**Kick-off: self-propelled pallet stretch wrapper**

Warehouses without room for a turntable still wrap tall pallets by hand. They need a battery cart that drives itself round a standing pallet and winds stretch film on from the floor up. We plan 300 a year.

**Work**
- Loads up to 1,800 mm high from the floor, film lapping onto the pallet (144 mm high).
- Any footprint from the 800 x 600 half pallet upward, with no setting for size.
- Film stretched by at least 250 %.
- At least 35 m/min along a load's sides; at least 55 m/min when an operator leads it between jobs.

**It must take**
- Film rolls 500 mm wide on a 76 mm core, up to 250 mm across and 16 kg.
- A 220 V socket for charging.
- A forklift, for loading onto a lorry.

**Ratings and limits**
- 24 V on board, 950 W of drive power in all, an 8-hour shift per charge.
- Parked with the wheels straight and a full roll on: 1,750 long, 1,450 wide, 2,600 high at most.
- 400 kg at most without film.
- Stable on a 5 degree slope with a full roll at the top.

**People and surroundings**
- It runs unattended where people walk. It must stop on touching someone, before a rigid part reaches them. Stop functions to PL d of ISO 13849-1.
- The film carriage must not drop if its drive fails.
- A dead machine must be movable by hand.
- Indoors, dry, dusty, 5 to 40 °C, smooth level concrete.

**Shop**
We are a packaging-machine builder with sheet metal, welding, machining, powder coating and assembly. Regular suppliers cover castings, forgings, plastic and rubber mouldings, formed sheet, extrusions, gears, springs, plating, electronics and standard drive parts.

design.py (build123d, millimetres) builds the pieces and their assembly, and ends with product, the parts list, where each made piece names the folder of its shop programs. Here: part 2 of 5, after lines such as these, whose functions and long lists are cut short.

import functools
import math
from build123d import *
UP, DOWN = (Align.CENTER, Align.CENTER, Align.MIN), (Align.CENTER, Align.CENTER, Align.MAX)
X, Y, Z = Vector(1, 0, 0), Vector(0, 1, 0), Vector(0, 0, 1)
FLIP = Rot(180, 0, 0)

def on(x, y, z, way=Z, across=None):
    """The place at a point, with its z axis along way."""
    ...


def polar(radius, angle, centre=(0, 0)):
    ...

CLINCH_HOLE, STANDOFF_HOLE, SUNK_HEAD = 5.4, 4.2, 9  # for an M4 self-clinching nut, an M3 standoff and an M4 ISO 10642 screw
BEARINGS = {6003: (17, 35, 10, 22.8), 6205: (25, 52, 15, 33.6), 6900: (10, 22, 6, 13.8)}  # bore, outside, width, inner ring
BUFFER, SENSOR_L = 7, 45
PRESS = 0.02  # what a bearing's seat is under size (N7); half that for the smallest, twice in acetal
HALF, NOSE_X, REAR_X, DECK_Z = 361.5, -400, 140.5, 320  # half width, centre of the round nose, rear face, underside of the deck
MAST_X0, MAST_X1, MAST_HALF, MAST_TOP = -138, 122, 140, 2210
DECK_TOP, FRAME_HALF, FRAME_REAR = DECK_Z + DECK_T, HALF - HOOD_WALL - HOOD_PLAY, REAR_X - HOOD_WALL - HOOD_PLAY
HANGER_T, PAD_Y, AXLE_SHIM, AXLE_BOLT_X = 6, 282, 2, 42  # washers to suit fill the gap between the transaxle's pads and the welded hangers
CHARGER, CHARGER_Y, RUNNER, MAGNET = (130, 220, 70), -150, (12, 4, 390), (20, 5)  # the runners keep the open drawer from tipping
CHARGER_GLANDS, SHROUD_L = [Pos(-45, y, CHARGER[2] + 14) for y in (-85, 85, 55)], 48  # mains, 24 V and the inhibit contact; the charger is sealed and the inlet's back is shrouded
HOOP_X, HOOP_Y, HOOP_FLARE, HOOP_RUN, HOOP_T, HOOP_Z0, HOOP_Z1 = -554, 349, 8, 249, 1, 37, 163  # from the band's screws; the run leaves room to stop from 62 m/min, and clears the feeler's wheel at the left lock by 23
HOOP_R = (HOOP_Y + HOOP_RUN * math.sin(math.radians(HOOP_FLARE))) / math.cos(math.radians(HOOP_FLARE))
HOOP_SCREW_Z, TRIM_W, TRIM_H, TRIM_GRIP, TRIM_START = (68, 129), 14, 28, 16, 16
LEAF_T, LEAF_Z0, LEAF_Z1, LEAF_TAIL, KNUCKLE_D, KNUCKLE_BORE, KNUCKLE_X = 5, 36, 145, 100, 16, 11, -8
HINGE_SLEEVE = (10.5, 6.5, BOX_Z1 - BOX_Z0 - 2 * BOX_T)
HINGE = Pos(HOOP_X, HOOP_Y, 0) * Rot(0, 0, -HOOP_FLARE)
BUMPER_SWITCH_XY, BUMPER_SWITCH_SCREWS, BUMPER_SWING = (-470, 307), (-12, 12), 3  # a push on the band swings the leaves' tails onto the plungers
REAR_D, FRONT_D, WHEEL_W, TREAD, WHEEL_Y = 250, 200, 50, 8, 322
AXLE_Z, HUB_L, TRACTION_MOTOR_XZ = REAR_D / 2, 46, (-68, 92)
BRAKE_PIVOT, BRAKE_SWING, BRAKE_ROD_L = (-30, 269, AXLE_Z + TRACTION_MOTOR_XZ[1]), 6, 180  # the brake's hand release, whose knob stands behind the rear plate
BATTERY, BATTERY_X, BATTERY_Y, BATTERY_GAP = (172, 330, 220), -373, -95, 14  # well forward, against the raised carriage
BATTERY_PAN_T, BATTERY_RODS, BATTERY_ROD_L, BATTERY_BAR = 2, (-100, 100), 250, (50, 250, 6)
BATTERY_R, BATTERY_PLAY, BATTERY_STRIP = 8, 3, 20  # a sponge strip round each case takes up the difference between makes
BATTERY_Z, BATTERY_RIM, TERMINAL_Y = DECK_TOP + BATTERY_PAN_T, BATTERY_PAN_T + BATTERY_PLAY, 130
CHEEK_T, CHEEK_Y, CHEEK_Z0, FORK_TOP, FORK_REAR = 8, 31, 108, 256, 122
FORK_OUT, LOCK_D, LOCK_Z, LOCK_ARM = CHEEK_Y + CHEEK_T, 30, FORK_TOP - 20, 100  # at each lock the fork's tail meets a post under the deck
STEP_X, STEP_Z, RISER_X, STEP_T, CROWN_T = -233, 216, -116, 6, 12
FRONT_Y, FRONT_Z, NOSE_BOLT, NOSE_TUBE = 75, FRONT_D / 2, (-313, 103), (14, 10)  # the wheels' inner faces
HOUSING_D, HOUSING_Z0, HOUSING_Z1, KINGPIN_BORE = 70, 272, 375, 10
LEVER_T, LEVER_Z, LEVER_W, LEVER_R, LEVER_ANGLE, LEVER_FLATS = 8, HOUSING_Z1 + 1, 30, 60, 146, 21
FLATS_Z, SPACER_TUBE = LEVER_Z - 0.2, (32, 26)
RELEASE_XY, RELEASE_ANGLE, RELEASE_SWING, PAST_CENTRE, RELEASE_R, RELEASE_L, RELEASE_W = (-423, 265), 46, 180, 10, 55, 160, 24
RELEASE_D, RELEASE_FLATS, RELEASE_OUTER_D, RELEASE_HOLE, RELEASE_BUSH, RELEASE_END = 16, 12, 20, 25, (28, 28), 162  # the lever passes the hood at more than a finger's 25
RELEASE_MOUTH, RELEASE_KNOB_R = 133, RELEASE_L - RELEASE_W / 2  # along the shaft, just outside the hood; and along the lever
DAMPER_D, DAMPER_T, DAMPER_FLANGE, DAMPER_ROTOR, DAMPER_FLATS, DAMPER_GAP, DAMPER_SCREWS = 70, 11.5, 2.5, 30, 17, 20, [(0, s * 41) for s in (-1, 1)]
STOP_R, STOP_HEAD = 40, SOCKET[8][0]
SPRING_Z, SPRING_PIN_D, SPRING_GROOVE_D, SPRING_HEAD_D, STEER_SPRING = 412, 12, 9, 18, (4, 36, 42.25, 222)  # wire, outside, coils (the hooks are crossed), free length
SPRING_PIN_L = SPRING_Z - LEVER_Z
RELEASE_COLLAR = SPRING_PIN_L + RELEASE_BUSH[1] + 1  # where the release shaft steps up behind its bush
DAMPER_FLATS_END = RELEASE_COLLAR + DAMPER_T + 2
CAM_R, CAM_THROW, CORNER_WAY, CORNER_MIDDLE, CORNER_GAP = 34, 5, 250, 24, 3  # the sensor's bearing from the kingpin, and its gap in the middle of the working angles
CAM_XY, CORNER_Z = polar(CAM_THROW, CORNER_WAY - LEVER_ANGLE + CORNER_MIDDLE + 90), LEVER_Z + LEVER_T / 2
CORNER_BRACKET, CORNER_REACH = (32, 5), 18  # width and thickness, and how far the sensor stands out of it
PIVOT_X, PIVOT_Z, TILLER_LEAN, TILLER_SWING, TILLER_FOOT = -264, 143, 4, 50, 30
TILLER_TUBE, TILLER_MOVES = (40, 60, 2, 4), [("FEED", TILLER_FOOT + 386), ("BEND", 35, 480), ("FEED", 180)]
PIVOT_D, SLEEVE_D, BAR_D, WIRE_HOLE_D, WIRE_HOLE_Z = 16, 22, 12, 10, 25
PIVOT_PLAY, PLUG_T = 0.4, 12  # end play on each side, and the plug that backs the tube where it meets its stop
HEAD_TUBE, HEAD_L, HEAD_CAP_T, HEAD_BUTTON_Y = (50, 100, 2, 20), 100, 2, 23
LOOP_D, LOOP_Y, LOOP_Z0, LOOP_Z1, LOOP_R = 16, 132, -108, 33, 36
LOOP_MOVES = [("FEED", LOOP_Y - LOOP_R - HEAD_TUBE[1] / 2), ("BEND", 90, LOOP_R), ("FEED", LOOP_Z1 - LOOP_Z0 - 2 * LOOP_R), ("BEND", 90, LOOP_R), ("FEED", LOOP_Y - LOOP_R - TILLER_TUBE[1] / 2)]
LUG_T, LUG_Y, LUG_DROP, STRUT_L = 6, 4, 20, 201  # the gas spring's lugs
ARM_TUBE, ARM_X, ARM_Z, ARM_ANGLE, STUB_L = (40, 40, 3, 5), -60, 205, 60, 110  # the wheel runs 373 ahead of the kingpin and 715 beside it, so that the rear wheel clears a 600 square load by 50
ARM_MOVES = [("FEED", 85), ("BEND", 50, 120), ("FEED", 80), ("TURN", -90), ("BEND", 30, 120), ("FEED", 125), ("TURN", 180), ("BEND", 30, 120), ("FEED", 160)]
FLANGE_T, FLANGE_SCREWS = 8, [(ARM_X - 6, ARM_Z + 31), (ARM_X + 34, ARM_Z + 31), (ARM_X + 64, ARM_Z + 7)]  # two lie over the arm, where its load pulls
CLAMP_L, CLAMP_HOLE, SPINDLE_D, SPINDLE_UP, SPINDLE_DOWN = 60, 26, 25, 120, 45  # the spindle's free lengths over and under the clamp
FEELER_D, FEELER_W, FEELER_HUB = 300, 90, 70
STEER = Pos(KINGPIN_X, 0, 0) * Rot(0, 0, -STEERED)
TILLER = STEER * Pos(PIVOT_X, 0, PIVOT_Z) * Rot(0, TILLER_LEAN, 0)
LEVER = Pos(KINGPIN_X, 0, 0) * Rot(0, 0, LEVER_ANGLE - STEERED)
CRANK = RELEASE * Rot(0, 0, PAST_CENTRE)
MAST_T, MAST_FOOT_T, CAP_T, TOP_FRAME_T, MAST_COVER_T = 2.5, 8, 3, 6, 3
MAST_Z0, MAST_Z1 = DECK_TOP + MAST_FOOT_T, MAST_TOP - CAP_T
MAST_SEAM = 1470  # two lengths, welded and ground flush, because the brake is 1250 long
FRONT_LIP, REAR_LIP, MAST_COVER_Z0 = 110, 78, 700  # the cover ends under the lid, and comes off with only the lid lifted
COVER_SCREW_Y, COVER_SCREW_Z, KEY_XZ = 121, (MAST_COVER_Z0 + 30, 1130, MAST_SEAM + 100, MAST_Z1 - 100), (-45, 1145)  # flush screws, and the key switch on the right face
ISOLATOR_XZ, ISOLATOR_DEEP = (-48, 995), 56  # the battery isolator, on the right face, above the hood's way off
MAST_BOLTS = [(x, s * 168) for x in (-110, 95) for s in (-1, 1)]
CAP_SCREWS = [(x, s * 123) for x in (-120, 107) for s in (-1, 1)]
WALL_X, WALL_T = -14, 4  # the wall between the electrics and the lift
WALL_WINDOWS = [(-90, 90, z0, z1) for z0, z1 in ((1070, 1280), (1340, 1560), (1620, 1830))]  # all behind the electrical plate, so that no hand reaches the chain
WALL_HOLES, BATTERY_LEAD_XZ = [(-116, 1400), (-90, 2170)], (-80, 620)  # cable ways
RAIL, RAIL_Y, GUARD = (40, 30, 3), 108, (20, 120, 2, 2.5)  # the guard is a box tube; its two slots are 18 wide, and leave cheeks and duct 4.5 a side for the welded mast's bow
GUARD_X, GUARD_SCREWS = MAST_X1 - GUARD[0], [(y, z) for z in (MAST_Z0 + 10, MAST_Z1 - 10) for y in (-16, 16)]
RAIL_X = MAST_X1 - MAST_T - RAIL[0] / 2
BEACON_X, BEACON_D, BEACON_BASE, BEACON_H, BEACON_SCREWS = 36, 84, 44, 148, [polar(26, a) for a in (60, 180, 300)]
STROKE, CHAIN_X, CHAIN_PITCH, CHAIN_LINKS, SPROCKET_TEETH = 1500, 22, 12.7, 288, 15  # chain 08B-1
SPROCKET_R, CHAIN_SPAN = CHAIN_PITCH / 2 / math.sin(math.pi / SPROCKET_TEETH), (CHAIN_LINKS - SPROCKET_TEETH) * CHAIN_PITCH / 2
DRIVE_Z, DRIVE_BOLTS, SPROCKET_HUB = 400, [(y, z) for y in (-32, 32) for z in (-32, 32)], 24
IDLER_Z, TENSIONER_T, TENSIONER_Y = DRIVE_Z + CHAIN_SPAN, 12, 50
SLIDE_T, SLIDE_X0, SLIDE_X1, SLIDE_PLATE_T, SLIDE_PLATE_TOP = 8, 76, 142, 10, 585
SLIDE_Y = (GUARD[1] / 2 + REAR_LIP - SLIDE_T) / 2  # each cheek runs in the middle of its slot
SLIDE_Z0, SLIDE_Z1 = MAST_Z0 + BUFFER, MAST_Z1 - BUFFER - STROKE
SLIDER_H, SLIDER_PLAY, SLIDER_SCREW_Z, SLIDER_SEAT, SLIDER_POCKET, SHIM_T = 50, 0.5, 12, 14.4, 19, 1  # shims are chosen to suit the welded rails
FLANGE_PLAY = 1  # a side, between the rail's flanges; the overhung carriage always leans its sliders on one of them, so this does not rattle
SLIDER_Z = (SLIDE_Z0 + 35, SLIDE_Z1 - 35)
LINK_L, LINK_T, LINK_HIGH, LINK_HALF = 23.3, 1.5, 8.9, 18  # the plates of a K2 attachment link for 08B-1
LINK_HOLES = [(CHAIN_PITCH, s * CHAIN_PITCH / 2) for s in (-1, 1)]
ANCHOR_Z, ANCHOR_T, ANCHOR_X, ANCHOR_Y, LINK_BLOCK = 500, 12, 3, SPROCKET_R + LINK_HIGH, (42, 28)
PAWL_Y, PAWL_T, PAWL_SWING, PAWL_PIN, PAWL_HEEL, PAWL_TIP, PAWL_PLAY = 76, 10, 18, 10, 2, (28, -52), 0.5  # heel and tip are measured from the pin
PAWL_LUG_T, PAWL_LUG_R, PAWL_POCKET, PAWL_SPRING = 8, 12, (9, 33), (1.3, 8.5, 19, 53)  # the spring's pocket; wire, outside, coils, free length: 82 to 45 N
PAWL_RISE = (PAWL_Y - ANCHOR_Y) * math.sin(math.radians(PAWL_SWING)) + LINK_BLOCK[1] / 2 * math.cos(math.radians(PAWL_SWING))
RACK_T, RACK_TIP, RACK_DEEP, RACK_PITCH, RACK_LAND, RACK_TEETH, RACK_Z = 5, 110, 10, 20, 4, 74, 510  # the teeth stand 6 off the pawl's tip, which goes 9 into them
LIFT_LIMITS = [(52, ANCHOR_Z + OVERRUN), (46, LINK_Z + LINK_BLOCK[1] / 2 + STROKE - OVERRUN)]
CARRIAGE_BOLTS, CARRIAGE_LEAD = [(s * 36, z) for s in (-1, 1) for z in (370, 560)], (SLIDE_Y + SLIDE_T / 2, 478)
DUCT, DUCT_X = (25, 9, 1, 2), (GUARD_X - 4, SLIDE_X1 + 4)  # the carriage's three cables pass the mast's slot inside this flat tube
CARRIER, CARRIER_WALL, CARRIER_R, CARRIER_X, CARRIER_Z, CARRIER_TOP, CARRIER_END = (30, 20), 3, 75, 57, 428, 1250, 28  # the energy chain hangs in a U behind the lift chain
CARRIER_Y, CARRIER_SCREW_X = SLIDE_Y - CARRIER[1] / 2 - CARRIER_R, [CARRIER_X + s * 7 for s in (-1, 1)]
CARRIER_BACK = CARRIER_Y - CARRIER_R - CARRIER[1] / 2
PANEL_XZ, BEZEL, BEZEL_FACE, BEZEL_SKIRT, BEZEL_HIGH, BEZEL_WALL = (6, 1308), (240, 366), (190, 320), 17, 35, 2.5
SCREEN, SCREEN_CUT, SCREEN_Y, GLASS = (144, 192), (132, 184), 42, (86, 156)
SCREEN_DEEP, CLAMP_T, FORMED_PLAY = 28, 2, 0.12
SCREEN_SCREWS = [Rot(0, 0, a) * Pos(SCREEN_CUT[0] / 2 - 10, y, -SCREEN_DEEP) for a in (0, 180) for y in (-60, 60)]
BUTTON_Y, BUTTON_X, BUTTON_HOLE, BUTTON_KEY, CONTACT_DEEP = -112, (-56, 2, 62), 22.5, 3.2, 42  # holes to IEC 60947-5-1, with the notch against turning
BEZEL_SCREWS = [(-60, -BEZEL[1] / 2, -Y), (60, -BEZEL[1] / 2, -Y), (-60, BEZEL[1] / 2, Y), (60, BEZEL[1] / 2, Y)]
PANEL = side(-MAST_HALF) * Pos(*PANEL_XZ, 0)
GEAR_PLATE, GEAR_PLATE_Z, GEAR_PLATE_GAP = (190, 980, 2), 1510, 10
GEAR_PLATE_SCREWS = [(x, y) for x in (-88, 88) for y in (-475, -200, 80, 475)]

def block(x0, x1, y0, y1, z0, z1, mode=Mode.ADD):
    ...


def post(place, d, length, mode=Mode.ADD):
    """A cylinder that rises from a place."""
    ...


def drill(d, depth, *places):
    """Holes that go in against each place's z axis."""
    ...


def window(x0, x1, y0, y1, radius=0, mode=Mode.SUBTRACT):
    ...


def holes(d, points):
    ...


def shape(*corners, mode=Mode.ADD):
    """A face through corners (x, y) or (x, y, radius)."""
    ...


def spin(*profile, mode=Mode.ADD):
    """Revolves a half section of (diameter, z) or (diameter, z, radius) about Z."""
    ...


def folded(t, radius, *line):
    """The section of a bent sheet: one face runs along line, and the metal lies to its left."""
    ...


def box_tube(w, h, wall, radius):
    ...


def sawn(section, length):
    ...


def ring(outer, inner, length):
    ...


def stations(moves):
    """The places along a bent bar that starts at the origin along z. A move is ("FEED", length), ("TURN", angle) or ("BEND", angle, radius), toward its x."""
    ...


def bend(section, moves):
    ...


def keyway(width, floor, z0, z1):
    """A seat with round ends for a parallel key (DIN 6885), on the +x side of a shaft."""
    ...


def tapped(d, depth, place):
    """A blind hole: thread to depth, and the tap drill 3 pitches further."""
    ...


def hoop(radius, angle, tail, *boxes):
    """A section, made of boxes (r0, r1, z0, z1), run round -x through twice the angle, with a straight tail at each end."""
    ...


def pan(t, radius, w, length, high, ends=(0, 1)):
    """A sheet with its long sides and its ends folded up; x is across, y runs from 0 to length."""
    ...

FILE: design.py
def make_handle_bail():
    with BuildPart() as bail:
        with BuildLine(Plane.XY.offset(7)) as path:
            FilletPolyline((8, 1), (42, 1), (48, -56), (-48, -56), (-42, 1), (-8, 1), radius=9)
        with BuildSketch(Plane((8, 1, 7), z_dir=X)):
            Circle(3.5)
        sweep(path=path.line)
    return bail.part


def make_inlet():
    with BuildPart() as inlet:
        with BuildSketch():
            shape((25, -3), (25, 3), (15, 12, 3), (-15, 12, 3), (-25, 3), (-25, -3), (-15, -12, 3), (15, -12, 3))
            holes(3.4, [(-20, 0), (20, 0)])
        extrude(amount=3)
        with BuildSketch():
            RectangleRounded(27, 19.5, 2)
        extrude(amount=-20)
        with BuildSketch(Plane.XY.offset(3)):
            shape((12, -8), (12, 3), (7, 8), (-7, 8), (-12, 3), (-12, -8))
        extrude(amount=-17, mode=Mode.SUBTRACT)
        with Locations((-7, -2, -14), (7, -2, -14), (0, 2, -14)):
            Box(2, 4, 14, align=UP)
    return inlet.part


def make_inlet_cap():
    with BuildPart() as cap:
        with BuildSketch():
            RectangleRounded(30, 22, 4)
        extrude(amount=2)
        chamfer(cap.edges().group_by(Axis.Z)[-1], 0.8)
        with BuildSketch():
            shape((12.05, -8.05), (12.05, 3), (7, 8.05), (-7, 8.05), (-12.05, 3), (-12.05, -8.05))
        extrude(amount=-2.5)
    return cap.part


def make_inlet_shroud():
    with BuildPart() as shroud:
        block(-25, 25, -13, 13, -8, 0)
        block(-16.5, 16.5, -13, 13, -SHROUD_L, 0)
        post(on(0, 0, -SHROUD_L, -Z), 18, 8)  # cord grip
        block(-14, 14, -10.5, 10.5, 3 - SHROUD_L, 0, Mode.SUBTRACT)
        drill(3, 8, Pos(-20, 0, 0), Pos(20, 0, 0))
    return shroud.part


def make_charger():
    w, length, high = CHARGER
    with BuildPart() as case:
        with BuildSketch():
            RectangleRounded(w, length, 6)
        extrude(amount=high)
        with Locations(*[(x, 0, high) for x in range(-24, 60, 10)]):
            Box(5, length, 20, mode=Mode.SUBTRACT)  # fins
        for gland in CHARGER_GLANDS:
            post(gland * FLIP, 18, 14)
        Box(16, length + 26, 4, align=UP)
        drill(4.5, 4, *[Pos(0, s * (length / 2 + 7), 4) for s in (-1, 1)])
    return case.part


def terminal(size, side, k):
    """The k-th terminal of a cased unit, in the row on that side."""
    w, length, high = size
    return Pos(side * (w / 2 - 6), 10 - length // 2 + 12 * k, 0.6 * high)


def make_unit(w, length, high):
    """A cased electrical unit with two rows of terminals and an ear at each end."""
    with BuildPart() as unit:
        with BuildSketch():
            RectangleRounded(w, length, 3)
        extrude(amount=high)
        for s in (-1, 1):
            block(s * (w / 2 - 12), s * w / 2, -length / 2, length / 2, 0.6 * high, high, Mode.SUBTRACT)
        drill(5, 3, *[terminal((w, length, high), s, k) for s in (-1, 1) for k in range((length - 4) // 12)])
        Box(16, length + 26, 4, align=UP)
        drill(4.5, 4, *[Pos(0, s * (length / 2 + 7), 4) for s in (-1, 1)])
    return unit.part


# Bumper
def make_bumper_band():
    band = hoop(HOOP_R, 90 + HOOP_FLARE, HOOP_RUN + 8, (0, HOOP_T, HOOP_Z0, HOOP_Z1))
    with BuildPart() as piece:
        add(band)
        drill(5.5, HOOP_T, *[hoop_place().inverse() * p for p in band_screws()])
    return piece.part


def hoop_place():
    return Pos((HINGE * Pos(-HOOP_RUN, -HOOP_R, 0)).position.X, 0, 0)


def band_screws():
    p, way = (HINGE * Pos(0, HOOP_T, 0)).position, Vector(*polar(1, 90 - HOOP_FLARE))
    return [on(p.X, s * p.Y, z, Vector(way.X, s * way.Y, 0)) for s in (-1, 1) for z in HOOP_SCREW_Z]


def make_bumper_trim():
    grooves = [(s * (TRIM_W / 2 - 1), s * TRIM_W, z, z + 1.5) for s in (-1, 1) for z in (-7, 1.5)]
    return hoop(HOOP_R + HOOP_T / 2, 90 + HOOP_FLARE, HOOP_RUN - TRIM_START, (-TRIM_W / 2, TRIM_W / 2, -TRIM_GRIP, TRIM_H - TRIM_GRIP, 5), (-0.45 * HOOP_T, 0.45 * HOOP_T, -TRIM_H, 0), *grooves)


def make_hinge_leaf():
    with BuildPart() as leaf:
        with BuildSketch():
            window(KNUCKLE_X - 6, LEAF_TAIL, LEAF_Z0, LEAF_Z1, 2, Mode.ADD)
            holes(5, [(0, z) for z in HOOP_SCREW_Z])
        extrude(amount=LEAF_T)
    return leaf.part


def make_hinge_knuckle():
    return ring(KNUCKLE_D, KNUCKLE_BORE, HINGE_SLEEVE[2] - 0.5)


def make_hinge_sleeve():
    return ring(*HINGE_SLEEVE)


def make_bumper_switch():
    with BuildPart() as switch:
        Box(40, 30, 20, align=UP)
        drill(8.1, 16, on(0, 15, 12, Y))
        post(Pos(0, 0, 20), 10, 8)  # gland
        drill(4, 12, *[on(x, 0, 0, -Z) for x in BUMPER_SWITCH_SCREWS])
    return switch.part


# Wheels and transaxle; each wheel stands on its inner face
def make_tread(d):
    with BuildPart() as tread:
        spin((d - 2 * TREAD, 0), (d, 0, 4), (d, WHEEL_W, 4), (d - 2 * TREAD, WHEEL_W))
    return tread.part


def wheel_centre(d, hub, length, bore):
    rim = d - 2 * TREAD
    spin((bore, 0), (hub, 0), (hub, 20, 3), (rim - 16, 20, 3), (rim - 12, 0), (rim, 0), (rim, WHEEL_W), (rim - 12, WHEEL_W), (rim - 16, 30, 3), (hub, 30, 3), (hub, length), (bore, length))
    with BuildSketch(Plane.XY.offset(6)) as ribs:
        with PolarLocations((hub + rim - 12) / 4, 6, 90):
            Rectangle((rim - hub) / 2 - 1, 5)
    extrude(ribs.sketch, amount=WHEEL_W - 12)


def make_rear_centre():
    with BuildPart() as centre:
        wheel_centre(REAR_D, 62, HUB_L, 25)
        block(0, 15.8, -4, 4, 0, WHEEL_W, Mode.SUBTRACT)
    return centre.part


def make_front_centre():
    with BuildPart() as centre:
        wheel_centre(FRONT_D, 62, WHEEL_W - 1, 30.1)
    return centre.part


def make_wheel_washer():
    return ring(44, 9, 4)


def make_transaxle():
    x, z = TRACTION_MOTOR_XZ
    with BuildPart() as case:
        with BuildSketch(Plane.XZ):
            Circle(75)
            with Locations((x, z)):
                Circle(52)
            make_hull()
        extrude(amount=45, both=True)
        post(on(0, -WHEEL_Y + 14, 0, Y), 50, 2 * WHEEL_Y - 28)
        post(on(x, 45, z, Y), 102, 175)  # motor
        post(on(x, 220, z, Y), 88, 42)  # brake
        for s in (-1, 1):  # the lugs and the pin of its hand release
            block(BRAKE_PIVOT[0] - 8, BRAKE_PIVOT[0] + 5, 250, BRAKE_PIVOT[1] + 6, z + s * 8.2, z + s * 13)
        post(Pos(*BRAKE_PIVOT[:2], z - 10), 6, 20)
        block(x + 35, x + 65, 170, 210, z - 15, z + 15)  # plug
        for s in (-1, 1):
            block(-58, 58, s * (PAD_Y - 20), s * PAD_Y, -25, 25)
            drill(10, 20, *[on(k * AXLE_BOLT_X, s * PAD_Y, 0, Y * s) for k in (-1, 1)])
            drill(30.1, WHEEL_Y - 60, on(0, s * WHEEL_Y, 0, Y * s))
    return case.part


def make_brake_yoke():
    """Its front end draws the armature off the brake's disc."""
    with BuildPart() as yoke:
        block(-50, 22, -6, 6, -8, 8)
        drill(6.1, 16, Pos(0, 0, 8))
        drill(8, 16, on(22, 0, 0, X))
    return yoke.part


def make_ball_knob():  # DIN 319 C32, M8
    with BuildPart() as knob:
        with Locations((0, 0, 13)):
            Sphere(16)
        split(bisect_by=Plane.XY)
        drill(8, 14.5, FLIP)
    return knob.part


def make_half_shaft():
    with BuildPart() as shaft:
        spin((0, 60.1 - WHEEL_Y), (30, 60.1 - WHEEL_Y), (30, 0), (25, 0), (25, HUB_L - 1.5), (23, HUB_L - 0.5), (0, HUB_L - 0.5))
        keyway(8, 8.5, 6, 38)
        drill(8, 22, Pos(0, 0, HUB_L))
    return shaft.part


# Batteries
def make_battery():
    w, length, high = BATTERY
    with BuildPart() as battery:
        with BuildSketch():
            RectangleRounded(w, length, BATTERY_R)
        extrude(amount=high)
        chamfer(battery.edges().group_by(Axis.Z)[0], 2)
        for s in (-1, 1):
            post(Pos(0, s * TERMINAL_Y, high), 20, 8)
            drill(8, 14, Pos(0, s * TERMINAL_Y, high + 8))  # M8 terminals
    return battery.part


def make_battery_strip():
    return sawn(box_tube(BATTERY[0] + 2 * BATTERY_PLAY, BATTERY[1] + 2 * BATTERY_PLAY, BATTERY_PLAY, BATTERY_R + BATTERY_PLAY), BATTERY_STRIP)


def make_battery_fuse():
    with BuildPart() as fuse:
        Box(24, 24, 20, align=UP)
        Cylinder(4, 10, align=DOWN)
    return fuse.part


def make_battery_pan():
    with BuildPart() as tray:
        pan(BATTERY_PAN_T, 2, 2 * (BATTERY[0] + BATTERY_RIM) + BATTERY_GAP, BATTERY[1] + 2 * BATTERY_RIM, 25)
        drill(11, BATTERY_PAN_T, *[Pos(0, BATTERY[1] / 2 + BATTERY_RIM + y, BATTERY_PAN_T) for y in BATTERY_RODS])
    return tray.part


def make_threaded_rod(length):  # M8
    with BuildPart() as rod:
        Cylinder(4, length, align=DOWN)
    return rod.part


def make_battery_bar():
    with BuildPart() as bar:
        with BuildSketch():
            RectangleRounded(*BATTERY_BAR[:2], 5)
            holes(9, [(0, y) for y in BATTERY_RODS])
        extrude(amount=BATTERY_BAR[2])
    return bar.part


# Steering
def stop_beside(radius, width):
    """The angle from a lever's middle line to a stop screw that touches its edge."""
    return math.degrees(math.asin((width + STOP_HEAD) / 2 / radius))


def make_fork_cheek():
    with BuildPart() as cheek:
        with BuildSketch():
            shape((-333, 92, 10), (PIVOT_X - 12, 174, 6), (STEP_X, 174), (STEP_X, STEP_Z, 3), (RISER_X, STEP_Z), (RISER_X, FORK_TOP, 3), (FORK_REAR, FORK_TOP, 5), (FORK_REAR, 140, 20),
                  (35, 72, 20), (-30, 72, 20), (-60, CHEEK_Z0, 20), (STEP_X, CHEEK_Z0, 3), (STEP_X, 120), (-272, 116, 20))
            holes(PIVOT_D, [(PIVOT_X, PIVOT_Z)])
            holes(25.3, [(0, FRONT_Z)])
            holes(9, [NOSE_BOLT])
        extrude(amount=CHEEK_T)
    return cheek.part


def make_feeler_cheek():
    with BuildPart() as cheek:
        add(make_fork_cheek())
        drill(8, CHEEK_T, *[Pos(x, z, CHEEK_T) for x, z in FLANGE_SCREWS])
    return cheek.part


def make_fork_step():
    with BuildPart() as step:
        with BuildSketch(Plane.XZ):
            folded(STEP_T, STEP_T, (RISER_X, FORK_TOP), (RISER_X, STEP_Z), (STEP_X, STEP_Z), (STEP_X, STEP_Z - 40))
        extrude(amount=CHEEK_Y, both=True)
    return step.part


def make_fork_crown():
    with BuildPart() as crown:
        with BuildSketch():
            window(RISER_X + STEP_T, FORK_REAR - 5, -CHEEK_Y, CHEEK_Y, mode=Mode.ADD)
            holes(25.2, [(0, 0)])
        extrude(amount=CROWN_T)
    return crown.part


def make_fork_bar():
    return ring(BAR_D, 0, 2 * CHEEK_Y)


def make_nose_spacer():
    return ring(*NOSE_TUBE, 2 * CHEEK_Y)


def make_strut_lug():
    with BuildPart() as lug:
        with BuildSketch():
            shape((-TILLER_TUBE[0] / 2, 0), (-8, -LUG_DROP - 9, 6), (8, -LUG_DROP - 9, 6), (TILLER_TUBE[0] / 2, 0))
            holes(5, [(0, -LUG_DROP)])
        extrude(amount=LUG_T)
    return lug.part


def make_front_axle():
    end = FRONT_Y + WHEEL_W - 0.5
    half = [(0, end), (19, end), (19.98, end - 0.5), (19.98, FRONT_Y), (24, FRONT_Y), (25, FRONT_Y - 0.5)]
    with BuildPart() as axle:
        spin(*half, *[(d, -z) for d, z in half[::-1]])
        for s in (-1, 1):
            tapped(8, 18, on(0, 0, s * end, Z * s))
    return axle.part


def make_kingpin():
    seat, top = FLATS_Z, LEVER_Z + 21
    with BuildPart() as pin:
        spin((KINGPIN_BORE, FORK_TOP - CROWN_T), (24, FORK_TOP - CROWN_T), (25, FORK_TOP - CROWN_T + 0.5), (25, FORK_TOP), (33, FORK_TOP), (33, HOUSING_Z0), (25, HOUSING_Z0), (25, seat - 0.5), (24, seat),
             (24, LEVER_Z + 5), (17.7, LEVER_Z + 5), (17.7, LEVER_Z + 8.15), (20, LEVER_Z + 8.15), (20, top - 1), (18, top), (KINGPIN_BORE, top))  # ends in M20 x 1.5
        for s in (-1, 1):
            block(-15, 15, s * LEVER_FLATS / 2, s * 15, seat, top, Mode.SUBTRACT)
    return pin.part


def make_kingpin_housing():
    _, seat, wide, _ = BEARINGS[6205]
    high = HOUSING_Z1 - HOUSING_Z0
    half = [(45, wide), (seat - PRESS, wide), (seat - PRESS, 0.5), (seat + 1, 0), (HOUSING_D - 2, 0), (HOUSING_D, 1)]
    with BuildPart() as housing:
        spin(*half, *[(d, high - z) for d, z in half[::-1]])
    return housing.part


def make_kingpin_spacer():
    return ring(*SPACER_TUBE, HOUSING_Z1 - HOUSING_Z0 - 2 * BEARINGS[6205][2])


def make_steering_lever():
    with BuildPart() as lever:
        with BuildSketch():
            with Locations(CAM_XY):
                Circle(CAM_R)
            window(0, LEVER_R + LEVER_W / 2, -LEVER_W / 2, LEVER_W / 2, 12, Mode.ADD)
            with BuildSketch(mode=Mode.SUBTRACT):
                Circle(12.1)
                Rectangle(30, LEVER_FLATS + 0.2, mode=Mode.INTERSECT)
            holes(SPRING_PIN_D + 0.2, [(LEVER_R, 0)])
        extrude(amount=LEVER_T)
    return lever.part


def make_sensor_bracket():
    w, t = CORNER_BRACKET
    with BuildPart() as bracket:
        with BuildSketch():
            shape((-w / 2, DECK_TOP - CORNER_Z), (w / 2, DECK_TOP - CORNER_Z), (w / 2, w / 2, 8), (-w / 2, w / 2, 8))
            holes(12, [(0, 0)])
        extrude(amount=t)
    return bracket.part


def make_release_crank():
    with BuildPart() as crank:
        with BuildSketch():
            Circle(RELEASE_W / 2 + 3)
            window(0, RELEASE_R + RELEASE_W / 2, -RELEASE_W / 2, RELEASE_W / 2, 10, Mode.ADD)
            with BuildSketch(mode=Mode.SUBTRACT):
                Circle(RELEASE_D / 2 + 0.05)
                Rectangle(RELEASE_W, RELEASE_FLATS + 0.2, mode=Mode.INTERSECT)
            holes(SPRING_PIN_D + 0.2, [(RELEASE_R, 0)])
        extrude(amount=LEVER_T)
    return crank.part


def make_release_shaft():
    inner, journal, end = SPRING_PIN_L - LEVER_T + 0.3, RELEASE_D - 0.1, RELEASE_COLLAR
    with BuildPart() as shaft:
        spin((0, inner), (journal - 1, inner), (journal, inner + 0.5), (journal, end), (RELEASE_OUTER_D, end), (RELEASE_OUTER_D, RELEASE_END), (0, RELEASE_END))
        for s in (-1, 1):
            block(-10, 10, s * RELEASE_FLATS / 2, s * 10, inner, SPRING_PIN_L, Mode.SUBTRACT)
            block(-10, 10, s * DAMPER_FLATS / 2, s * 11, end, DAMPER_FLATS_END, Mode.SUBTRACT)
        tapped(6, 14, on(0, 0, inner, -Z))
    return shaft.part


def make_release_lever():
    with BuildPart() as lever:
        with BuildSketch():
            Circle(RELEASE_W / 2 + 6)
            window(-RELEASE_W / 2, RELEASE_W / 2, 0, RELEASE_L, 11, Mode.ADD)
            holes(RELEASE_OUTER_D + 0.2, [(0, 0)])
            holes(8, [(0, RELEASE_KNOB_R)])
        extrude(amount=LEVER_T)
    return lever.part


def release_stops():
    beside = stop_beside(STOP_R, RELEASE_W)
    return [polar(STOP_R, a) for a in (PAST_CENTRE + beside, PAST_CENTRE - RELEASE_SWING - beside)]


def make_release_bracket():
    foot = SPRING_Z - DECK_TOP
    with BuildPart() as bracket:
        with BuildSketch():
            shape((-52, foot), (-52, -10, 20), (-12, -52, 10), (12, -52, 10), (52, -10, 20), (52, foot))
            holes(RELEASE_BUSH[0] + 0.2, [(0, 0)])
            holes(8, release_stops())
            holes(5, DAMPER_SCREWS)
        extrude(amount=LEVER_T)
    return bracket.part


def make_release_bush():
    return ring(RELEASE_BUSH[0], RELEASE_D, RELEASE_BUSH[1])


def make_damper_case():
    with BuildPart() as case:
        with BuildSketch():
            SlotCenterToCenter(2 * DAMPER_SCREWS[1][1], 13, rotation=90)
            holes(5.5, DAMPER_SCREWS)
        extrude(amount=DAMPER_FLANGE)
        spin((0, 0), (DAMPER_D, 0), (DAMPER_D, DAMPER_T, 3), (0, DAMPER_T))
        Hole(DAMPER_ROTOR / 2 + 0.05)
    return case.part


def make_damper_rotor():
    with BuildPart() as rotor:
        with BuildSketch():
            Circle(DAMPER_ROTOR / 2)
            with BuildSketch(mode=Mode.SUBTRACT):
                Circle(RELEASE_OUTER_D / 2 + 0.1)
                Rectangle(DAMPER_ROTOR, DAMPER_FLATS + 0.2, mode=Mode.INTERSECT)
        extrude(amount=DAMPER_T)
    return rotor.part


def make_spring_pin():
    low, high, d = SPRING_PIN_L - 2.5, SPRING_PIN_L + 2.5, SPRING_PIN_D
    with BuildPart() as pin:
        spin((0, 0), (d - 1, 0), (d, 0.5), (d, low), (SPRING_GROOVE_D, low), (SPRING_GROOVE_D, high), (SPRING_HEAD_D, high), (SPRING_HEAD_D, high + 4), (0, high + 4))
    return pin.part


def make_steering_stop():
    return ring(LOCK_D, 0, DECK_Z - LOCK_Z)


def make_tiller_buffer():
    with BuildPart() as buffer:
        spin((0, 0), (25, 0), (25, -BUFFER, 1.5), (0, -BUFFER))
    return buffer.part


def spring_between(a, b, pin, wire):
    """The place and the fitted length of a spring that is hooked round two pins; the first is upright."""
    way, beyond = (b - a).normalized(), (pin + wire) / 2 + 0.15
    return on(*(a - way * beyond), way, way.cross(Z)), (b - a).length + 2 * beyond


def tension_spring(wire, outside, length, twist=0):
    radius = (outside - wire) / 2
    with BuildPart() as spring:
        with BuildSketch(Plane.XY.offset(radius)) as strand:
            with Locations((-radius, 0)):
                Circle(wire / 2 - 0.02)
        extrude(strand.sketch, amount=radius)
        revolve(strand.sketch, Axis((0, 0, radius), -Y), 160)
        split(bisect_by=Plane.XY)
        add(spring.part.mirror(Plane.XY.offset(length / 2)).rotate(Axis.Z, twist))
        with BuildSketch(Plane.XY.offset(1.7 * radius)):
            Circle(outside / 2)
            holes(outside - 2 * wire, [(0, 0)])
        extrude(amount=length - 3.4 * radius)
    return spring.part


STEER_HOOKS = (LEVER * Pos(LEVER_R, 0, SPRING_Z)).position, (CRANK * Pos(RELEASE_R, 0, 0)).position
STEER_SPRING_AT, STEER_FITTED = spring_between(*STEER_HOOKS, SPRING_GROOVE_D, STEER_SPRING[0])


def make_steering_spring():
    return tension_spring(*STEER_SPRING[:2], STEER_FITTED, 90)


# Tiller
HEAD = TILLER * Pos(0, 0, -TILLER_FOOT) * stations(TILLER_MOVES)[-1]

def make_tiller_tube():
    with BuildPart() as tube:
        bend(box_tube(*TILLER_TUBE), TILLER_MOVES)
        drill(SLEEVE_D + 0.25, TILLER_TUBE[1], on(0, TILLER_TUBE[1] / 2, TILLER_FOOT, Y))
        drill(WIRE_HOLE_D, 5, on(TILLER_TUBE[0] / 2, 0, TILLER_FOOT + WIRE_HOLE_Z, X))
    return tube.part


def make_tiller_plug():
    w, h, wall, radius = TILLER_TUBE
    with BuildPart() as plug:
        with BuildSketch():
            RectangleRounded(w - 2 * wall - 0.3, h - 2 * wall - 0.3, radius - 1)
        extrude(amount=PLUG_T)
    return plug.part


def make_pivot_sleeve():
    return ring(SLEEVE_D, PIVOT_D, 2 * (CHEEK_Y - PIVOT_PLAY))


def make_pivot_pin():
    groove, d = FORK_OUT + PIVOT_PLAY, PIVOT_D - 0.08
    half = [(0, groove + 3), (d - 1, groove + 3), (d, groove + 2.5), (d, groove + 1.1), (15.2, groove + 1.1), (15.2, groove), (d, groove)]  # grooves for DIN 471
    with BuildPart() as pin:
        spin(*half, *[(d, -z) for d, z in half[::-1]])
    return pin.part


def make_circlip():
    with BuildPart() as clip:
        with BuildSketch():
            Circle(9.8)
            window(-4.5, 4.5, 6, 11.3, 1.5, Mode.ADD)
            holes(15.2, [(0, 0)])
            window(-0.5, 0.5, 0, 12)
        extrude(amount=1)
    return clip.part


def make_head_tube():
    return sawn(box_tube(*HEAD_TUBE), HEAD_L)


def make_head_floor():
    with BuildPart() as cap:
        with BuildSketch():
            RectangleRounded(*HEAD_TUBE[:2], HEAD_TUBE[3])
            holes(24, [(0, 0)])
        extrude(amount=HEAD_CAP_T)
    return cap.part


def make_head_cap():
    with BuildPart() as cap:
        with BuildSketch():
            RectangleRounded(*HEAD_TUBE[:2], HEAD_TUBE[3])
            holes(22.3, [(0, s * HEAD_BUTTON_Y) for s in (-1, 1)])
        extrude(amount=HEAD_CAP_T)
    return cap.part


def make_tiller_button():
    with BuildPart() as button:
        spin((0, -34), (22, -34), (22, 0), (27, 0), (27, 6), (24, 8), (20, 8), (20, 7), (18, 7), (18, 10, 1), (0, 10))
    return button.part


def make_grip_loop():
    with BuildSketch() as rod:
        Circle(LOOP_D / 2)
    with BuildPart() as loop:
        bend(rod.sketch, LOOP_MOVES)
    return loop.part


def strut_eye(x, way):
    post(Pos(x, 0, -3), 12, 6)
    block(x, x + way * 20, -4.8, 4.8, -3, 3)
    drill(6.1, 6, Pos(x, 0, 3))


def make_strut_tube():
    with BuildPart() as tube:
        strut_eye(0, -1)
        post(on(-20, 0, 0, -X), 18, 98)
        drill(8.1, 92, on(-118, 0, 0, -X))
    return tube.part


def make_strut_rod():
    with BuildPart() as rod:
        strut_eye(-STRUT_L, 1)
        post(on(20 - STRUT_L, 0, 0, X), 8, 90)
    return rod.part


# Feeler
STUB = STEER * Pos(ARM_X, FORK_OUT + FLANGE_T, ARM_Z) * Rot(0, 0, ARM_ANGLE) * on(0, 0, 0, Y)
ARM = STUB * Pos(0, 0, STUB_L)
CLAMP = ARM * stations(ARM_MOVES)[-1]
SPINDLE = Pos((CLAMP * Pos(0, 0, CLAMP_HOLE)).position - Z * (ARM_TUBE[0] / 2 + SPINDLE_DOWN))  # the top of the wheel's hub
SPINDLE_TOP = SPINDLE_DOWN + ARM_TUBE[0] + SPINDLE_UP


def make_feeler_flange():
    with BuildPart() as flange:
        with BuildSketch():
            shape((ARM_X - 48, ARM_Z - 40, 6), (ARM_X + 80, ARM_Z - 40, 6), (ARM_X + 80, ARM_Z + 42, 6), (ARM_X - 17, ARM_Z + 42, 4), (ARM_X - 17, ARM_Z + 27), (ARM_X - 48, ARM_Z + 27, 6))
            holes(9, FLANGE_SCREWS)
        extrude(amount=FLANGE_T)
    return flange.part


def make_feeler_stub():
    with BuildPart() as stub:
        extrude(box_tube(*ARM_TUBE), amount=STUB_L, both=True)
        split(bisect_by=Plane((0, 0, 0), z_dir=(math.tan(math.radians(ARM_ANGLE)), 0, 1)))
    return stub.part


def make_feeler_arm():
    with BuildPart() as arm:
        bend(box_tube(*ARM_TUBE), ARM_MOVES)
    return arm.part


def make_spindle_clamp():
    with BuildPart() as clamp:
        Box(*ARM_TUBE[:2], CLAMP_L, align=UP)
        drill(SPINDLE_D, ARM_TUBE[0], on(ARM_TUBE[0] / 2, 0, CLAMP_HOLE, X))
        drill(10, CLAMP_L - CLAMP_HOLE, Pos(0, 0, CLAMP_L))
    return clamp.part


def make_feeler_spindle():
    d, end = SPINDLE_D - 0.1, 0.5 - FEELER_HUB
    with BuildPart() as spindle:
        spin((0, end), (19, end), (19.98, end + 0.5), (19.98, 0), (d, 0), (d, SPINDLE_TOP - 1), (d - 2, SPINDLE_TOP), (0, SPINDLE_TOP))
        tapped(8, 18, on(0, 0, end, -Z))
        tapped(10, 18, Pos(0, 0, SPINDLE_TOP))
    return spindle.part


def make_spindle_grip():
    with BuildPart() as grip:
        spin((0, -15), (10, -15), (10, 0), (28, 0), (28, 5), (21, 12, 8), (34, 95, 13), (0, 95))
    return grip.part


def make_star_knob():  # DIN 6336, 50 with M10 x 30
    with BuildPart() as knob:
        spin((0, -30), (10, -30), (10, 0), (18, 0), (20, 17), (50, 21), (50, 34, 4), (0, 34))
        with PolarLocations(29, 7):
            Cylinder(8, 40, align=UP, mode=Mode.SUBTRACT)
    return knob.part


def make_feeler_tyre():
    with BuildPart() as tyre:
        spin((150, -28), (200, -FEELER_W / 2, 30), (FEELER_D, -FEELER_W / 2, 26), (FEELER_D, FEELER_W / 2, 26), (200, FEELER_W / 2, 30), (150, 28))
        for s in (-1, 1):
            with PolarLocations(FEELER_D / 2, 24, 7.5 * (s > 0)):
                with Locations((0, 0, s * 27)):
                    Box(16, 7, 40, mode=Mode.SUBTRACT)  # tread
    return tyre.part


def make_feeler_rim():
    half = [(30.1, FEELER_HUB / 2 - 1), (44, FEELER_HUB / 2 - 1), (44, 2), (130, 2), (144, 28), (150, 28)]
    with BuildPart() as rim:
        spin(*half, *[(d, -z) for d, z in half[::-1]])
    return rim.part


# Mast
def mast_side(z0, z1):
    """The left half of the column, from z0 to z1."""
    front = MAST_X0 + MAST_COVER_T
    with BuildSketch(Plane.XY.offset(z0)) as section:
        folded(MAST_T, 3, (front, -FRONT_LIP), (front, -MAST_HALF), (MAST_X1, -MAST_HALF), (MAST_X1, -REAR_LIP))
    extrude(section.sketch, amount=z1 - z0)
    drill(CLINCH_HOLE, MAST_T, *[on(front, -COVER_SCREW_Y, z, -X) for z in COVER_SCREW_Z if z0 < z < z1])


def make_mast_left():
    with BuildPart() as half:
        mast_side(MAST_Z0, MAST_SEAM)
        with BuildSketch(Plane(PANEL)):
            window(-80, 84, BUTTON_Y - 28, BUTTON_Y + 28, 5, Mode.ADD)
            window(-75, -35, SCREEN_Y - 30, SCREEN_Y + 30, 5, Mode.ADD)
        extrude(amount=-MAST_T, mode=Mode.SUBTRACT)
    return half.part


def make_mast_right():
    with BuildPart() as half:
        mast_side(MAST_Z0, MAST_SEAM)
        drill(40, MAST_T, on(BATTERY_LEAD_XZ[0], -MAST_HALF, BATTERY_LEAD_XZ[1], -Y))
        drill(BUTTON_HOLE, MAST_T, *[on(x, -MAST_HALF, z, -Y) for x, z in (KEY_XZ, ISOLATOR_XZ)])
        drill(BUTTON_KEY, MAST_T, *[on(x, -MAST_HALF, z + BUTTON_HOLE / 2, -Y) for x, z in (KEY_XZ, ISOLATOR_XZ)])
        mirror(about=Plane.XZ, mode=Mode.REPLACE)
    return half.part


def make_mast_upper():
    with BuildPart() as half:
        mast_side(MAST_SEAM, MAST_Z1)
    return half.part


def make_mast_foot():
    with BuildPart() as foot:
        with BuildSketch():
            window(MAST_X0, MAST_X1 + 8, -192, 192, 10, Mode.ADD)
            window(-118, -35, -115, 115, 10)
            holes(9, MAST_BOLTS)
        extrude(amount=MAST_FOOT_T)
    return foot.part


def make_mast_wall():
    with BuildPart() as wall:
        with BuildSketch():
            window(MAST_T - MAST_HALF, MAST_HALF - MAST_T, MAST_Z0, MAST_Z1 - TOP_FRAME_T, mode=Mode.ADD)
            window(MAST_T - MAST_HALF - 5, -118, PANEL_XZ[1] + BUTTON_Y - 28, PANEL_XZ[1] + BUTTON_Y + 28, 4)
            holes(50.2, [(0, DRIVE_Z)])
            holes(9, [(y, DRIVE_Z + z) for y, z in DRIVE_BOLTS])
            holes(9, [(s * TENSIONER_Y, IDLER_Z - 15) for s in (-1, 1)])
            holes(12, LIFT_LIMITS)
            holes(4, [(y, GEAR_PLATE_Z + z) for y, z in GEAR_PLATE_SCREWS])
            holes(22, WALL_HOLES)
            for sides in WALL_WINDOWS:
                window(*sides, 15)
        extrude(amount=WALL_T)
    return wall.part


def make_top_frame():
    with BuildPart() as frame:
        with BuildSketch():
            window(MAST_X0 + MAST_COVER_T + MAST_T, MAST_X1 - MAST_T, MAST_T - MAST_HALF, MAST_HALF - MAST_T, 4, Mode.ADD)
            window(ANCHOR_X - 0.5, MAST_X1 + 10, -RAIL_Y, RAIL_Y, 4)  # the slide goes in through here
            window(ANCHOR_X - 5, CHAIN_X, PAWL_Y - PAWL_LUG_R, PAWL_Y + PAWL_LUG_R, 4)  # and the head of its pawl's screw
            window(MAST_X0 + 30, WALL_X - 14, -RAIL_Y, RAIL_Y, 10)
            holes(6, CAP_SCREWS)
            holes(6.6, adjusters())
        extrude(amount=TOP_FRAME_T)
    return frame.part


def adjusters():
    return [(WALL_X + WALL_T + TENSIONER_T / 2, s * TENSIONER_Y) for s in (-1, 1)]


def make_mast_cap():
    with BuildPart() as cap:
        with BuildSketch():
            window(MAST_X0, MAST_X1, -MAST_HALF, MAST_HALF, 6, Mode.ADD)
            holes(6.6, CAP_SCREWS)
            holes(13, adjusters())
            with Locations((BEACON_X, 0)):
                holes(14, [(0, 0)])
                holes(4.5, BEACON_SCREWS)
        extrude(amount=CAP_T)
    return cap.part


def make_mast_cover():
    with BuildPart() as cover:
        with BuildSketch():
            window(7 - MAST_HALF, MAST_HALF - 7, MAST_COVER_Z0, MAST_Z1 - 1, 2, Mode.ADD)
        extrude(amount=MAST_COVER_T)
        with Locations(*[on(s * COVER_SCREW_Y, z, 0, -Z) for s in (-1, 1) for z in COVER_SCREW_Z]):
            CounterSinkHole(2.5, SUNK_HEAD / 2, MAST_COVER_T, 90)
    return cover.part


def make_chain_guard():
    with BuildPart() as guard:
        extrude(box_tube(*GUARD), amount=MAST_Z1 - MAST_Z0 - 2)
        drill(5, GUARD[2], *[on(GUARD[0] / 2, y, z - MAST_Z0 - 1, X) for y, z in GUARD_SCREWS])
    return guard.part


def make_rail():
    w, h, wall = RAIL
    with BuildSketch() as section:
        window(-w / 2, w / 2, 0, h, mode=Mode.ADD)
        window(wall - w / 2, w / 2 - wall, wall, h)
    return sawn(section.sketch, MAST_Z1 - TOP_FRAME_T - MAST_Z0)


def make_beacon_base():
    with BuildPart() as base:
        spin((0, 0), (BEACON_D + 10, 0), (BEACON_D + 10, 4, 1.5), (68, 4), (68, 11), (BEACON_D - 2, 13, 1.5), (BEACON_D - 2, BEACON_BASE - 14), (BEACON_D + 4, BEACON_BASE - 12), (BEACON_D + 4, BEACON_BASE), (0, BEACON_BASE))
        drill(4, 12, *[on(x, y, 0, -Z) for x, y in BEACON_SCREWS])
    return base.part


def make_beacon_lens():
    with BuildPart() as lens:
        spin((BEACON_D - 4, BEACON_BASE), (BEACON_D + 3, BEACON_BASE), (BEACON_D + 3, BEACON_BASE + 6), (BEACON_D, BEACON_BASE + 8), (BEACON_D - 3, BEACON_H - 6, 22), (24, BEACON_H), (0, BEACON_H),
             (0, BEACON_H - 2), (24, BEACON_H - 2), (BEACON_D - 7, BEACON_H - 8, 20))
    return lens.part


# Lift. The gear motor, sprockets and chain are drawn about z, with x up the mast
def make_lift_motor():
    with BuildPart() as unit:
        block(-52, 70, -50, 50, -84, 0)
        fillet(unit.edges().filter_by(Axis.Z), 12)
        post(Pos(0, 0, 0), 50, WALL_T)
        post(on(70, 0, -44, X), 80, 190)
        post(on(260, 0, -44, X), 58, 28)  # encoder
        block(200, 240, -20, 20, -100, -80)  # plug
        drill(8, 16, *[Pos(x, y, 0) for x, y in DRIVE_BOLTS])
        drill(25.1, 70, Pos(0, 0, WALL_T))
    return unit.part


def make_lift_shaft():
    end = CHAIN_X - WALL_X + 3.1
    with BuildPart() as shaft:
        spin((0, WALL_T - 69.9), (25, WALL_T - 69.9), (25, CHAIN_X - WALL_X - SPROCKET_HUB), (20, CHAIN_X - WALL_X - SPROCKET_HUB), (20, end), (0, end))
        keyway(6, 6.5, end - 24, end - 4)
        drill(6, 18, Pos(0, 0, end))
    return shaft.part


def sprocket_teeth():
    with BuildSketch(Plane.XY.offset(-3.6)) as teeth:
        Circle(SPROCKET_R + 2.5)
        with PolarLocations(SPROCKET_R, SPROCKET_TEETH, 180):
            Circle(4.4, mode=Mode.SUBTRACT)
    extrude(teeth.sketch, amount=7.2)


def make_drive_sprocket():
    with BuildPart() as sprocket:
        sprocket_teeth()
        Cylinder(22.5, SPROCKET_HUB, align=DOWN)
        Hole(10)
        block(0, 12.8, -3, 3, -SPROCKET_HUB, 4, Mode.SUBTRACT)
    return sprocket.part


def make_idler_sprocket():
    with BuildPart() as sprocket:
        sprocket_teeth()
        Cylinder(20, 11)
        Hole(12.05)
    return sprocket.part


def make_chain():
    rollers = []
    for k in range(CHAIN_LINKS):
        s = (k + SPROCKET_TEETH / 4) % (CHAIN_LINKS / 2)  # in pitches, from where the chain meets a sprocket
        x, y = polar(SPROCKET_R, 90 + s * 360 / SPROCKET_TEETH) if s < SPROCKET_TEETH / 2 else ((s - SPROCKET_TEETH / 2) * CHAIN_PITCH, -SPROCKET_R)
        rollers.append((x, y) if (k + SPROCKET_TEETH / 4) % CHAIN_LINKS < CHAIN_LINKS / 2 else (CHAIN_SPAN - x, -y))
    with BuildPart() as chain:
        with BuildSketch(Plane.XY.offset(3.9), Plane.XY.offset(-7.4)):
            with Locations((CHAIN_SPAN / 2, 0)):
                SlotCenterToCenter(CHAIN_SPAN, 2 * SPROCKET_R + 11.8)
                SlotCenterToCenter(CHAIN_SPAN, 2 * SPROCKET_R - 11.8, mode=Mode.SUBTRACT)
        extrude(amount=3.5)
        with Locations(*rollers):
            Cylinder(4.25, 7.8)
    return chain.part


def make_tensioner():
    with BuildPart() as plate:
        with BuildSketch():
            window(-TENSIONER_Y - 18, TENSIONER_Y + 18, -42, 42, 6, Mode.ADD)
            holes(22.2, [(0, 0)])
            with Locations(*[(s * TENSIONER_Y, -15) for s in (-1, 1)]):
                SlotOverall(30, 9, rotation=90, mode=Mode.SUBTRACT)
        extrude(amount=TENSIONER_T)
        for s in (-1, 1):
            tapped(6, 26, on(s * TENSIONER_Y, 42, TENSIONER_T / 2, Y))
    return plate.part


def make_idler_stub():
    seat = CHAIN_X - 6 - WALL_X - WALL_T
    with BuildPart() as stub:
        spin((0, 2), (22, 2), (22, seat), (17, seat), (17, seat + 11), (16, seat + 11.5), (0, seat + 11.5))
        tapped(6, 14, Pos(0, 0, seat + 11.5))
    return stub.part


def make_slide_cheek():
    with BuildPart() as cheek:
        with BuildSketch():
            shape((SLIDE_X0, SLIDE_Z0), (SLIDE_X1, SLIDE_Z0), (SLIDE_X1, SLIDE_PLATE_TOP), (MAST_X1 - 5, SLIDE_PLATE_TOP + 20, 10), (MAST_X1 - 5, SLIDE_Z1), (SLIDE_X0, SLIDE_Z1))
            holes(6, [(RAIL_X, z + s * SLIDER_SCREW_Z) for z in SLIDER_Z for s in (-1, 1)])
        extrude(amount=SLIDE_T)
    return cheek.part


def make_cable_cheek():
    """The right cheek has a nose for the energy chain's end, and a slot for the cables' duct."""
    half = DUCT[0] / 2 + 0.1
    with BuildPart() as cheek:
        add(make_slide_cheek())
        with BuildSketch():
            window(CARRIER_X - 21, SLIDE_X0 + 10, CARRIER_Z, ANCHOR_Z + ANCHOR_T, 5, Mode.ADD)
            holes(4, [(x, CARRIER_Z + CARRIER_END / 2) for x in CARRIER_SCREW_X])
        extrude(amount=SLIDE_T)
        with BuildSketch():
            window(CARRIER_X - 2, SLIDE_X1 + 10, CARRIAGE_LEAD[1] - half, CARRIAGE_LEAD[1] + half, 4, Mode.ADD)
        extrude(amount=SLIDE_T, mode=Mode.SUBTRACT)
    return cheek.part


def make_cable_duct():
    return sawn(box_tube(*DUCT), DUCT_X[1] - DUCT_X[0])


def carrier_bracket(back, way, z0):
    """An end of the energy chain: a channel that is screwed down through its back."""
    (w, h), wall = CARRIER, CARRIER_WALL
    block(CARRIER_X - w / 2, CARRIER_X + w / 2, back, back + way * h, z0, z0 + CARRIER_END)
    block(CARRIER_X - w / 2 + wall, CARRIER_X + w / 2 - wall, back + way * wall, back + way * h, z0, z0 + CARRIER_END, Mode.SUBTRACT)
    drill(4.5, wall, *[on(x, back, z0 + CARRIER_END / 2, Y * -way) for x in CARRIER_SCREW_X])


def make_energy_chain():
    w, h = CARRIER
    with BuildPart() as chain:
        with BuildSketch(Plane.XY.offset(CARRIER_Z)) as section:
            with Locations((CARRIER_X, CARRIER_Y - CARRIER_R)):
                Rectangle(w, h)
                Rectangle(w - 2 * CARRIER_WALL, h - 2 * CARRIER_WALL, mode=Mode.SUBTRACT)
        extrude(section.sketch, amount=CARRIER_TOP - CARRIER_END - CARRIER_Z)
        revolve(section.sketch, Axis((0, CARRIER_Y, CARRIER_Z), X), 180)
        carrier_bracket(CARRIER_BACK, 1, CARRIER_TOP - CARRIER_END)
    return chain.part


def make_energy_chain_end():
    with BuildPart() as end:
        carrier_bracket(SLIDE_Y, -1, CARRIER_Z)
    return end.part


def make_carrier_lug():
    with BuildPart() as lug:
        with BuildSketch():
            window(WALL_X + WALL_T, CARRIER_X + CARRIER[0] / 2, CARRIER_TOP - 50, CARRIER_TOP, mode=Mode.ADD)
            holes(4, [(x, CARRIER_TOP - CARRIER_END / 2) for x in CARRIER_SCREW_X])
        extrude(amount=WALL_T)
    return lug.part


def make_slide_plate():
    with BuildPart() as plate:
        with BuildSketch():
            window(-SLIDE_Y - SLIDE_T - 8, SLIDE_Y + SLIDE_T + 8, SLIDE_Z0, SLIDE_PLATE_TOP, 5, Mode.ADD)
            holes(10, CARRIAGE_BOLTS)
            window(CARRIAGE_LEAD[0] - 19, CARRIAGE_LEAD[0] + 30, CARRIAGE_LEAD[1] - 19, CARRIAGE_LEAD[1] + 19, 4)
            window(-30, 20, SLIDE_Z0 + 50, SLIDE_PLATE_TOP - 50, 10)
            window(-25, 25, SLIDE_Z0 - 10, SLIDE_Z0 + 10, 4)  # lets a key reach the guard's screws
        extrude(amount=SLIDE_PLATE_T)
    return plate.part


def make_chain_anchor():
    ear, edge = CHAIN_X + PAWL_T / 2 + PAWL_PLAY + PAWL_LUG_T, PAWL_Y + PAWL_HEEL
    with BuildPart() as anchor:
        with BuildSketch():
            shape((ANCHOR_X, ANCHOR_Y), (ANCHOR_X + 36, ANCHOR_Y), (SLIDE_X0, -20), (SLIDE_X0, -SLIDE_Y), (GUARD_X - 4, -SLIDE_Y), (GUARD_X - 4, SLIDE_Y), (ear, SLIDE_Y), (ear, edge), (ANCHOR_X, edge))
        extrude(amount=ANCHOR_T)
        drill(*PAWL_POCKET, on(CHAIN_X, edge, ANCHOR_T / 2, Y))
        with Locations(on(CHAIN_X, edge - PAWL_POCKET[1], ANCHOR_T / 2, -Y)):
            Cone(PAWL_POCKET[0] / 2, 0, 0.3 * PAWL_POCKET[0], align=UP, mode=Mode.SUBTRACT)  # the drill's point
    return anchor.part


def make_pawl():
    """Drawn from its pin. Swung out, the underside of its tip lies level on a tooth."""
    (tip_y, tip_z), back, half = PAWL_TIP, ANCHOR_Y + ANCHOR_T - PAWL_Y, LINK_BLOCK[1] / 2
    heel_z = tip_z + (tip_y - PAWL_HEEL) * math.tan(math.radians(PAWL_SWING))
    with BuildPart() as pawl:
        with BuildSketch():
            shape((back, half), (back, -half), (PAWL_HEEL, -half, 6), (PAWL_HEEL, heel_z, 2), (tip_y, tip_z, 0.5), (tip_y - 6, tip_z + 20, 20), (tip_y - 6, half, 16))
            holes(PAWL_PIN, [(0, 0)])
        extrude(amount=PAWL_T)
    return pawl.part


def make_pawl_lug(hole=8):
    """It stands on the anchor and hooks down over its edge."""
    r = PAWL_LUG_R
    with BuildPart() as lug:
        with BuildSketch():
            shape((-r, -PAWL_RISE), (PAWL_HEEL, -PAWL_RISE), (PAWL_HEEL, -PAWL_RISE - ANCHOR_T), (r, -PAWL_RISE - ANCHOR_T, 4), (r, r, r - 2), (-r, r, r - 2))
            holes(hole, [(0, 0)])
        extrude(amount=PAWL_LUG_T)
    return lug.part


def make_pawl_eye():
    return make_pawl_lug(PAWL_PIN)


def make_pawl_spring():
    wire, outside, *_ = PAWL_SPRING
    return ring(outside, outside - 2 * wire, PAWL_POCKET[1])


def make_catch_rack():
    root, back = RACK_TIP + RACK_DEEP, MAST_HALF - MAST_T
    tooth = [(root, 0), (RACK_TIP, RACK_PITCH - RACK_LAND), (RACK_TIP, RACK_PITCH)]
    with BuildPart() as rack:
        with BuildSketch():
            shape((back, 0), *[(y, k * RACK_PITCH + z) for k in range(RACK_TEETH) for y, z in tooth], (back, RACK_TEETH * RACK_PITCH))
        extrude(amount=RACK_T)
    return rack.part


def make_link_block():
    with BuildPart() as lug:
        with BuildSketch():
            window(ANCHOR_X - CHAIN_X, ANCHOR_X - CHAIN_X + LINK_BLOCK[0], -LINK_BLOCK[1] / 2, LINK_BLOCK[1] / 2, mode=Mode.ADD)
            holes(4, [(s * x, z) for x, z in LINK_HOLES for s in (-1, 1)])
        extrude(amount=ANCHOR_T)
    return lug.part


def make_link_plate():
    """One side of the chain's attachment link."""
    with BuildPart() as plate:
        block(7.45, 7.45 + LINK_T, -5.9, LINK_HIGH, -LINK_L / 2, LINK_L / 2)
        block(7.45, LINK_HALF, LINK_HIGH - LINK_T, LINK_HIGH, -LINK_L / 2, LINK_L / 2)
        for s in (-1, 1):
            post(on(7.45, 0, s * CHAIN_PITCH / 2, X), 4.45, LINK_T + 0.2)
        drill(4.5, LINK_T, *[on(x, LINK_HIGH, z, Y) for x, z in LINK_HOLES])
    return plate.part


def make_slider_shim():
    with BuildPart() as shim:
        with BuildSketch():
            RectangleRounded(RAIL[0] - 8, SLIDER_H, 2)
            holes(6.6, [(0, s * SLIDER_SCREW_Z) for s in (-1, 1)])
        extrude(amount=SHIM_T)
    return shim.part


def make_slider():
    high = RAIL_Y - RAIL[2] - SLIDER_PLAY - SLIDE_Y - SLIDE_T - SHIM_T
    with BuildPart() as slider:
        Box(RAIL[0] - 2 * RAIL[2] - 2 * FLANGE_PLAY, SLIDER_H, high, align=UP)
        chamfer(slider.edges().group_by(Axis.Z)[-1], 1)
        with Locations(*[(0, s * SLIDER_SCREW_Z, high) for s in (-1, 1)]):
            CounterBoreHole(3.3, SLIDER_POCKET / 2, high - SLIDER_SEAT)
    return slider.part


# Panel
@functools.cache
def bezel_body(wall):
    lean, slope = math.tan(math.radians(3)), math.atan2(BEZEL_HIGH - BEZEL_SKIRT, (BEZEL[0] - BEZEL_FACE[0]) / 2)
    knee, edge = wall * math.tan((math.radians(87) - slope) / 2), wall * math.tan(slope / 2)
    rows = [(BEZEL, wall - 10 * lean, -10), (BEZEL, wall + (BEZEL_SKIRT - knee) * lean, BEZEL_SKIRT - knee), (BEZEL_FACE, edge, BEZEL_HIGH - wall)]
    with BuildPart() as solid:
        for (w, h), inset, z in rows:
            with BuildSketch(Plane.XY.offset(z)):
                RectangleRounded(w - 2 * inset, h - 2 * inset, 5.5 - wall)
        loft(ruled=True)
    return solid.part


def bezel_screws():
    return [on(x, y, 6 - FORMED_PLAY, way) for x, y, way in BEZEL_SCREWS]


def screen_opening():
    with BuildSketch(Plane.XY.offset(BEZEL_HIGH)) as opening:
        with Locations((0, SCREEN_Y)):
            RectangleRounded(*SCREEN_CUT, 3)
    return opening.sketch


def make_bezel():
    with BuildPart() as bezel:
        add(bezel_body(0))
        add(bezel_body(BEZEL_WALL), mode=Mode.SUBTRACT)
        split(bisect_by=Plane.XY)
        extrude(screen_opening(), amount=-5, mode=Mode.SUBTRACT)
        drill(BUTTON_HOLE, 5, *[Pos(x, BUTTON_Y, BEZEL_HIGH) for x in BUTTON_X])
        drill(BUTTON_KEY, 5, *[Pos(x, BUTTON_Y + BUTTON_HOLE / 2, BEZEL_HIGH) for x in BUTTON_X])
        drill(4.5, 8, *[p * Pos(0, 0, 2) for p in bezel_screws()])
    return bezel.part


def make_screen():
    with BuildPart() as screen:
        with BuildSketch():
            RectangleRounded(*SCREEN, 4)
        extrude(amount=6)
        chamfer(screen.edges().group_by(Axis.Z)[-1], 1.5)
        with BuildSketch():
            RectangleRounded(SCREEN_CUT[0] - 0.2, SCREEN_CUT[1] - 0.2, 3)
        extrude(amount=-SCREEN_DEEP)
        drill(4, 10, *[p * Rot(180, 0, 0) for p in SCREEN_SCREWS])
        with Locations((0, 0, 4)):
            Box(*GLASS, 2, align=UP, mode=Mode.SUBTRACT)
    return screen.part


def make_screen_glass():
    with BuildPart() as glass:
        Box(*GLASS, 1, align=UP)
    return glass.part


def make_button_body(collar):
    """A 22 mm control (IEC 60947-5-1)."""
    with BuildPart() as body:
        spin((0, -14), (22, -14), (22, 0), (29.5, 0), (29.5, 8), (27, 10), (0, 10))
        Cylinder(collar / 2, 1, align=UP)
        post(Pos(0, BUTTON_HOLE / 2, -2), BUTTON_KEY - 0.2, 2)
    return body.part
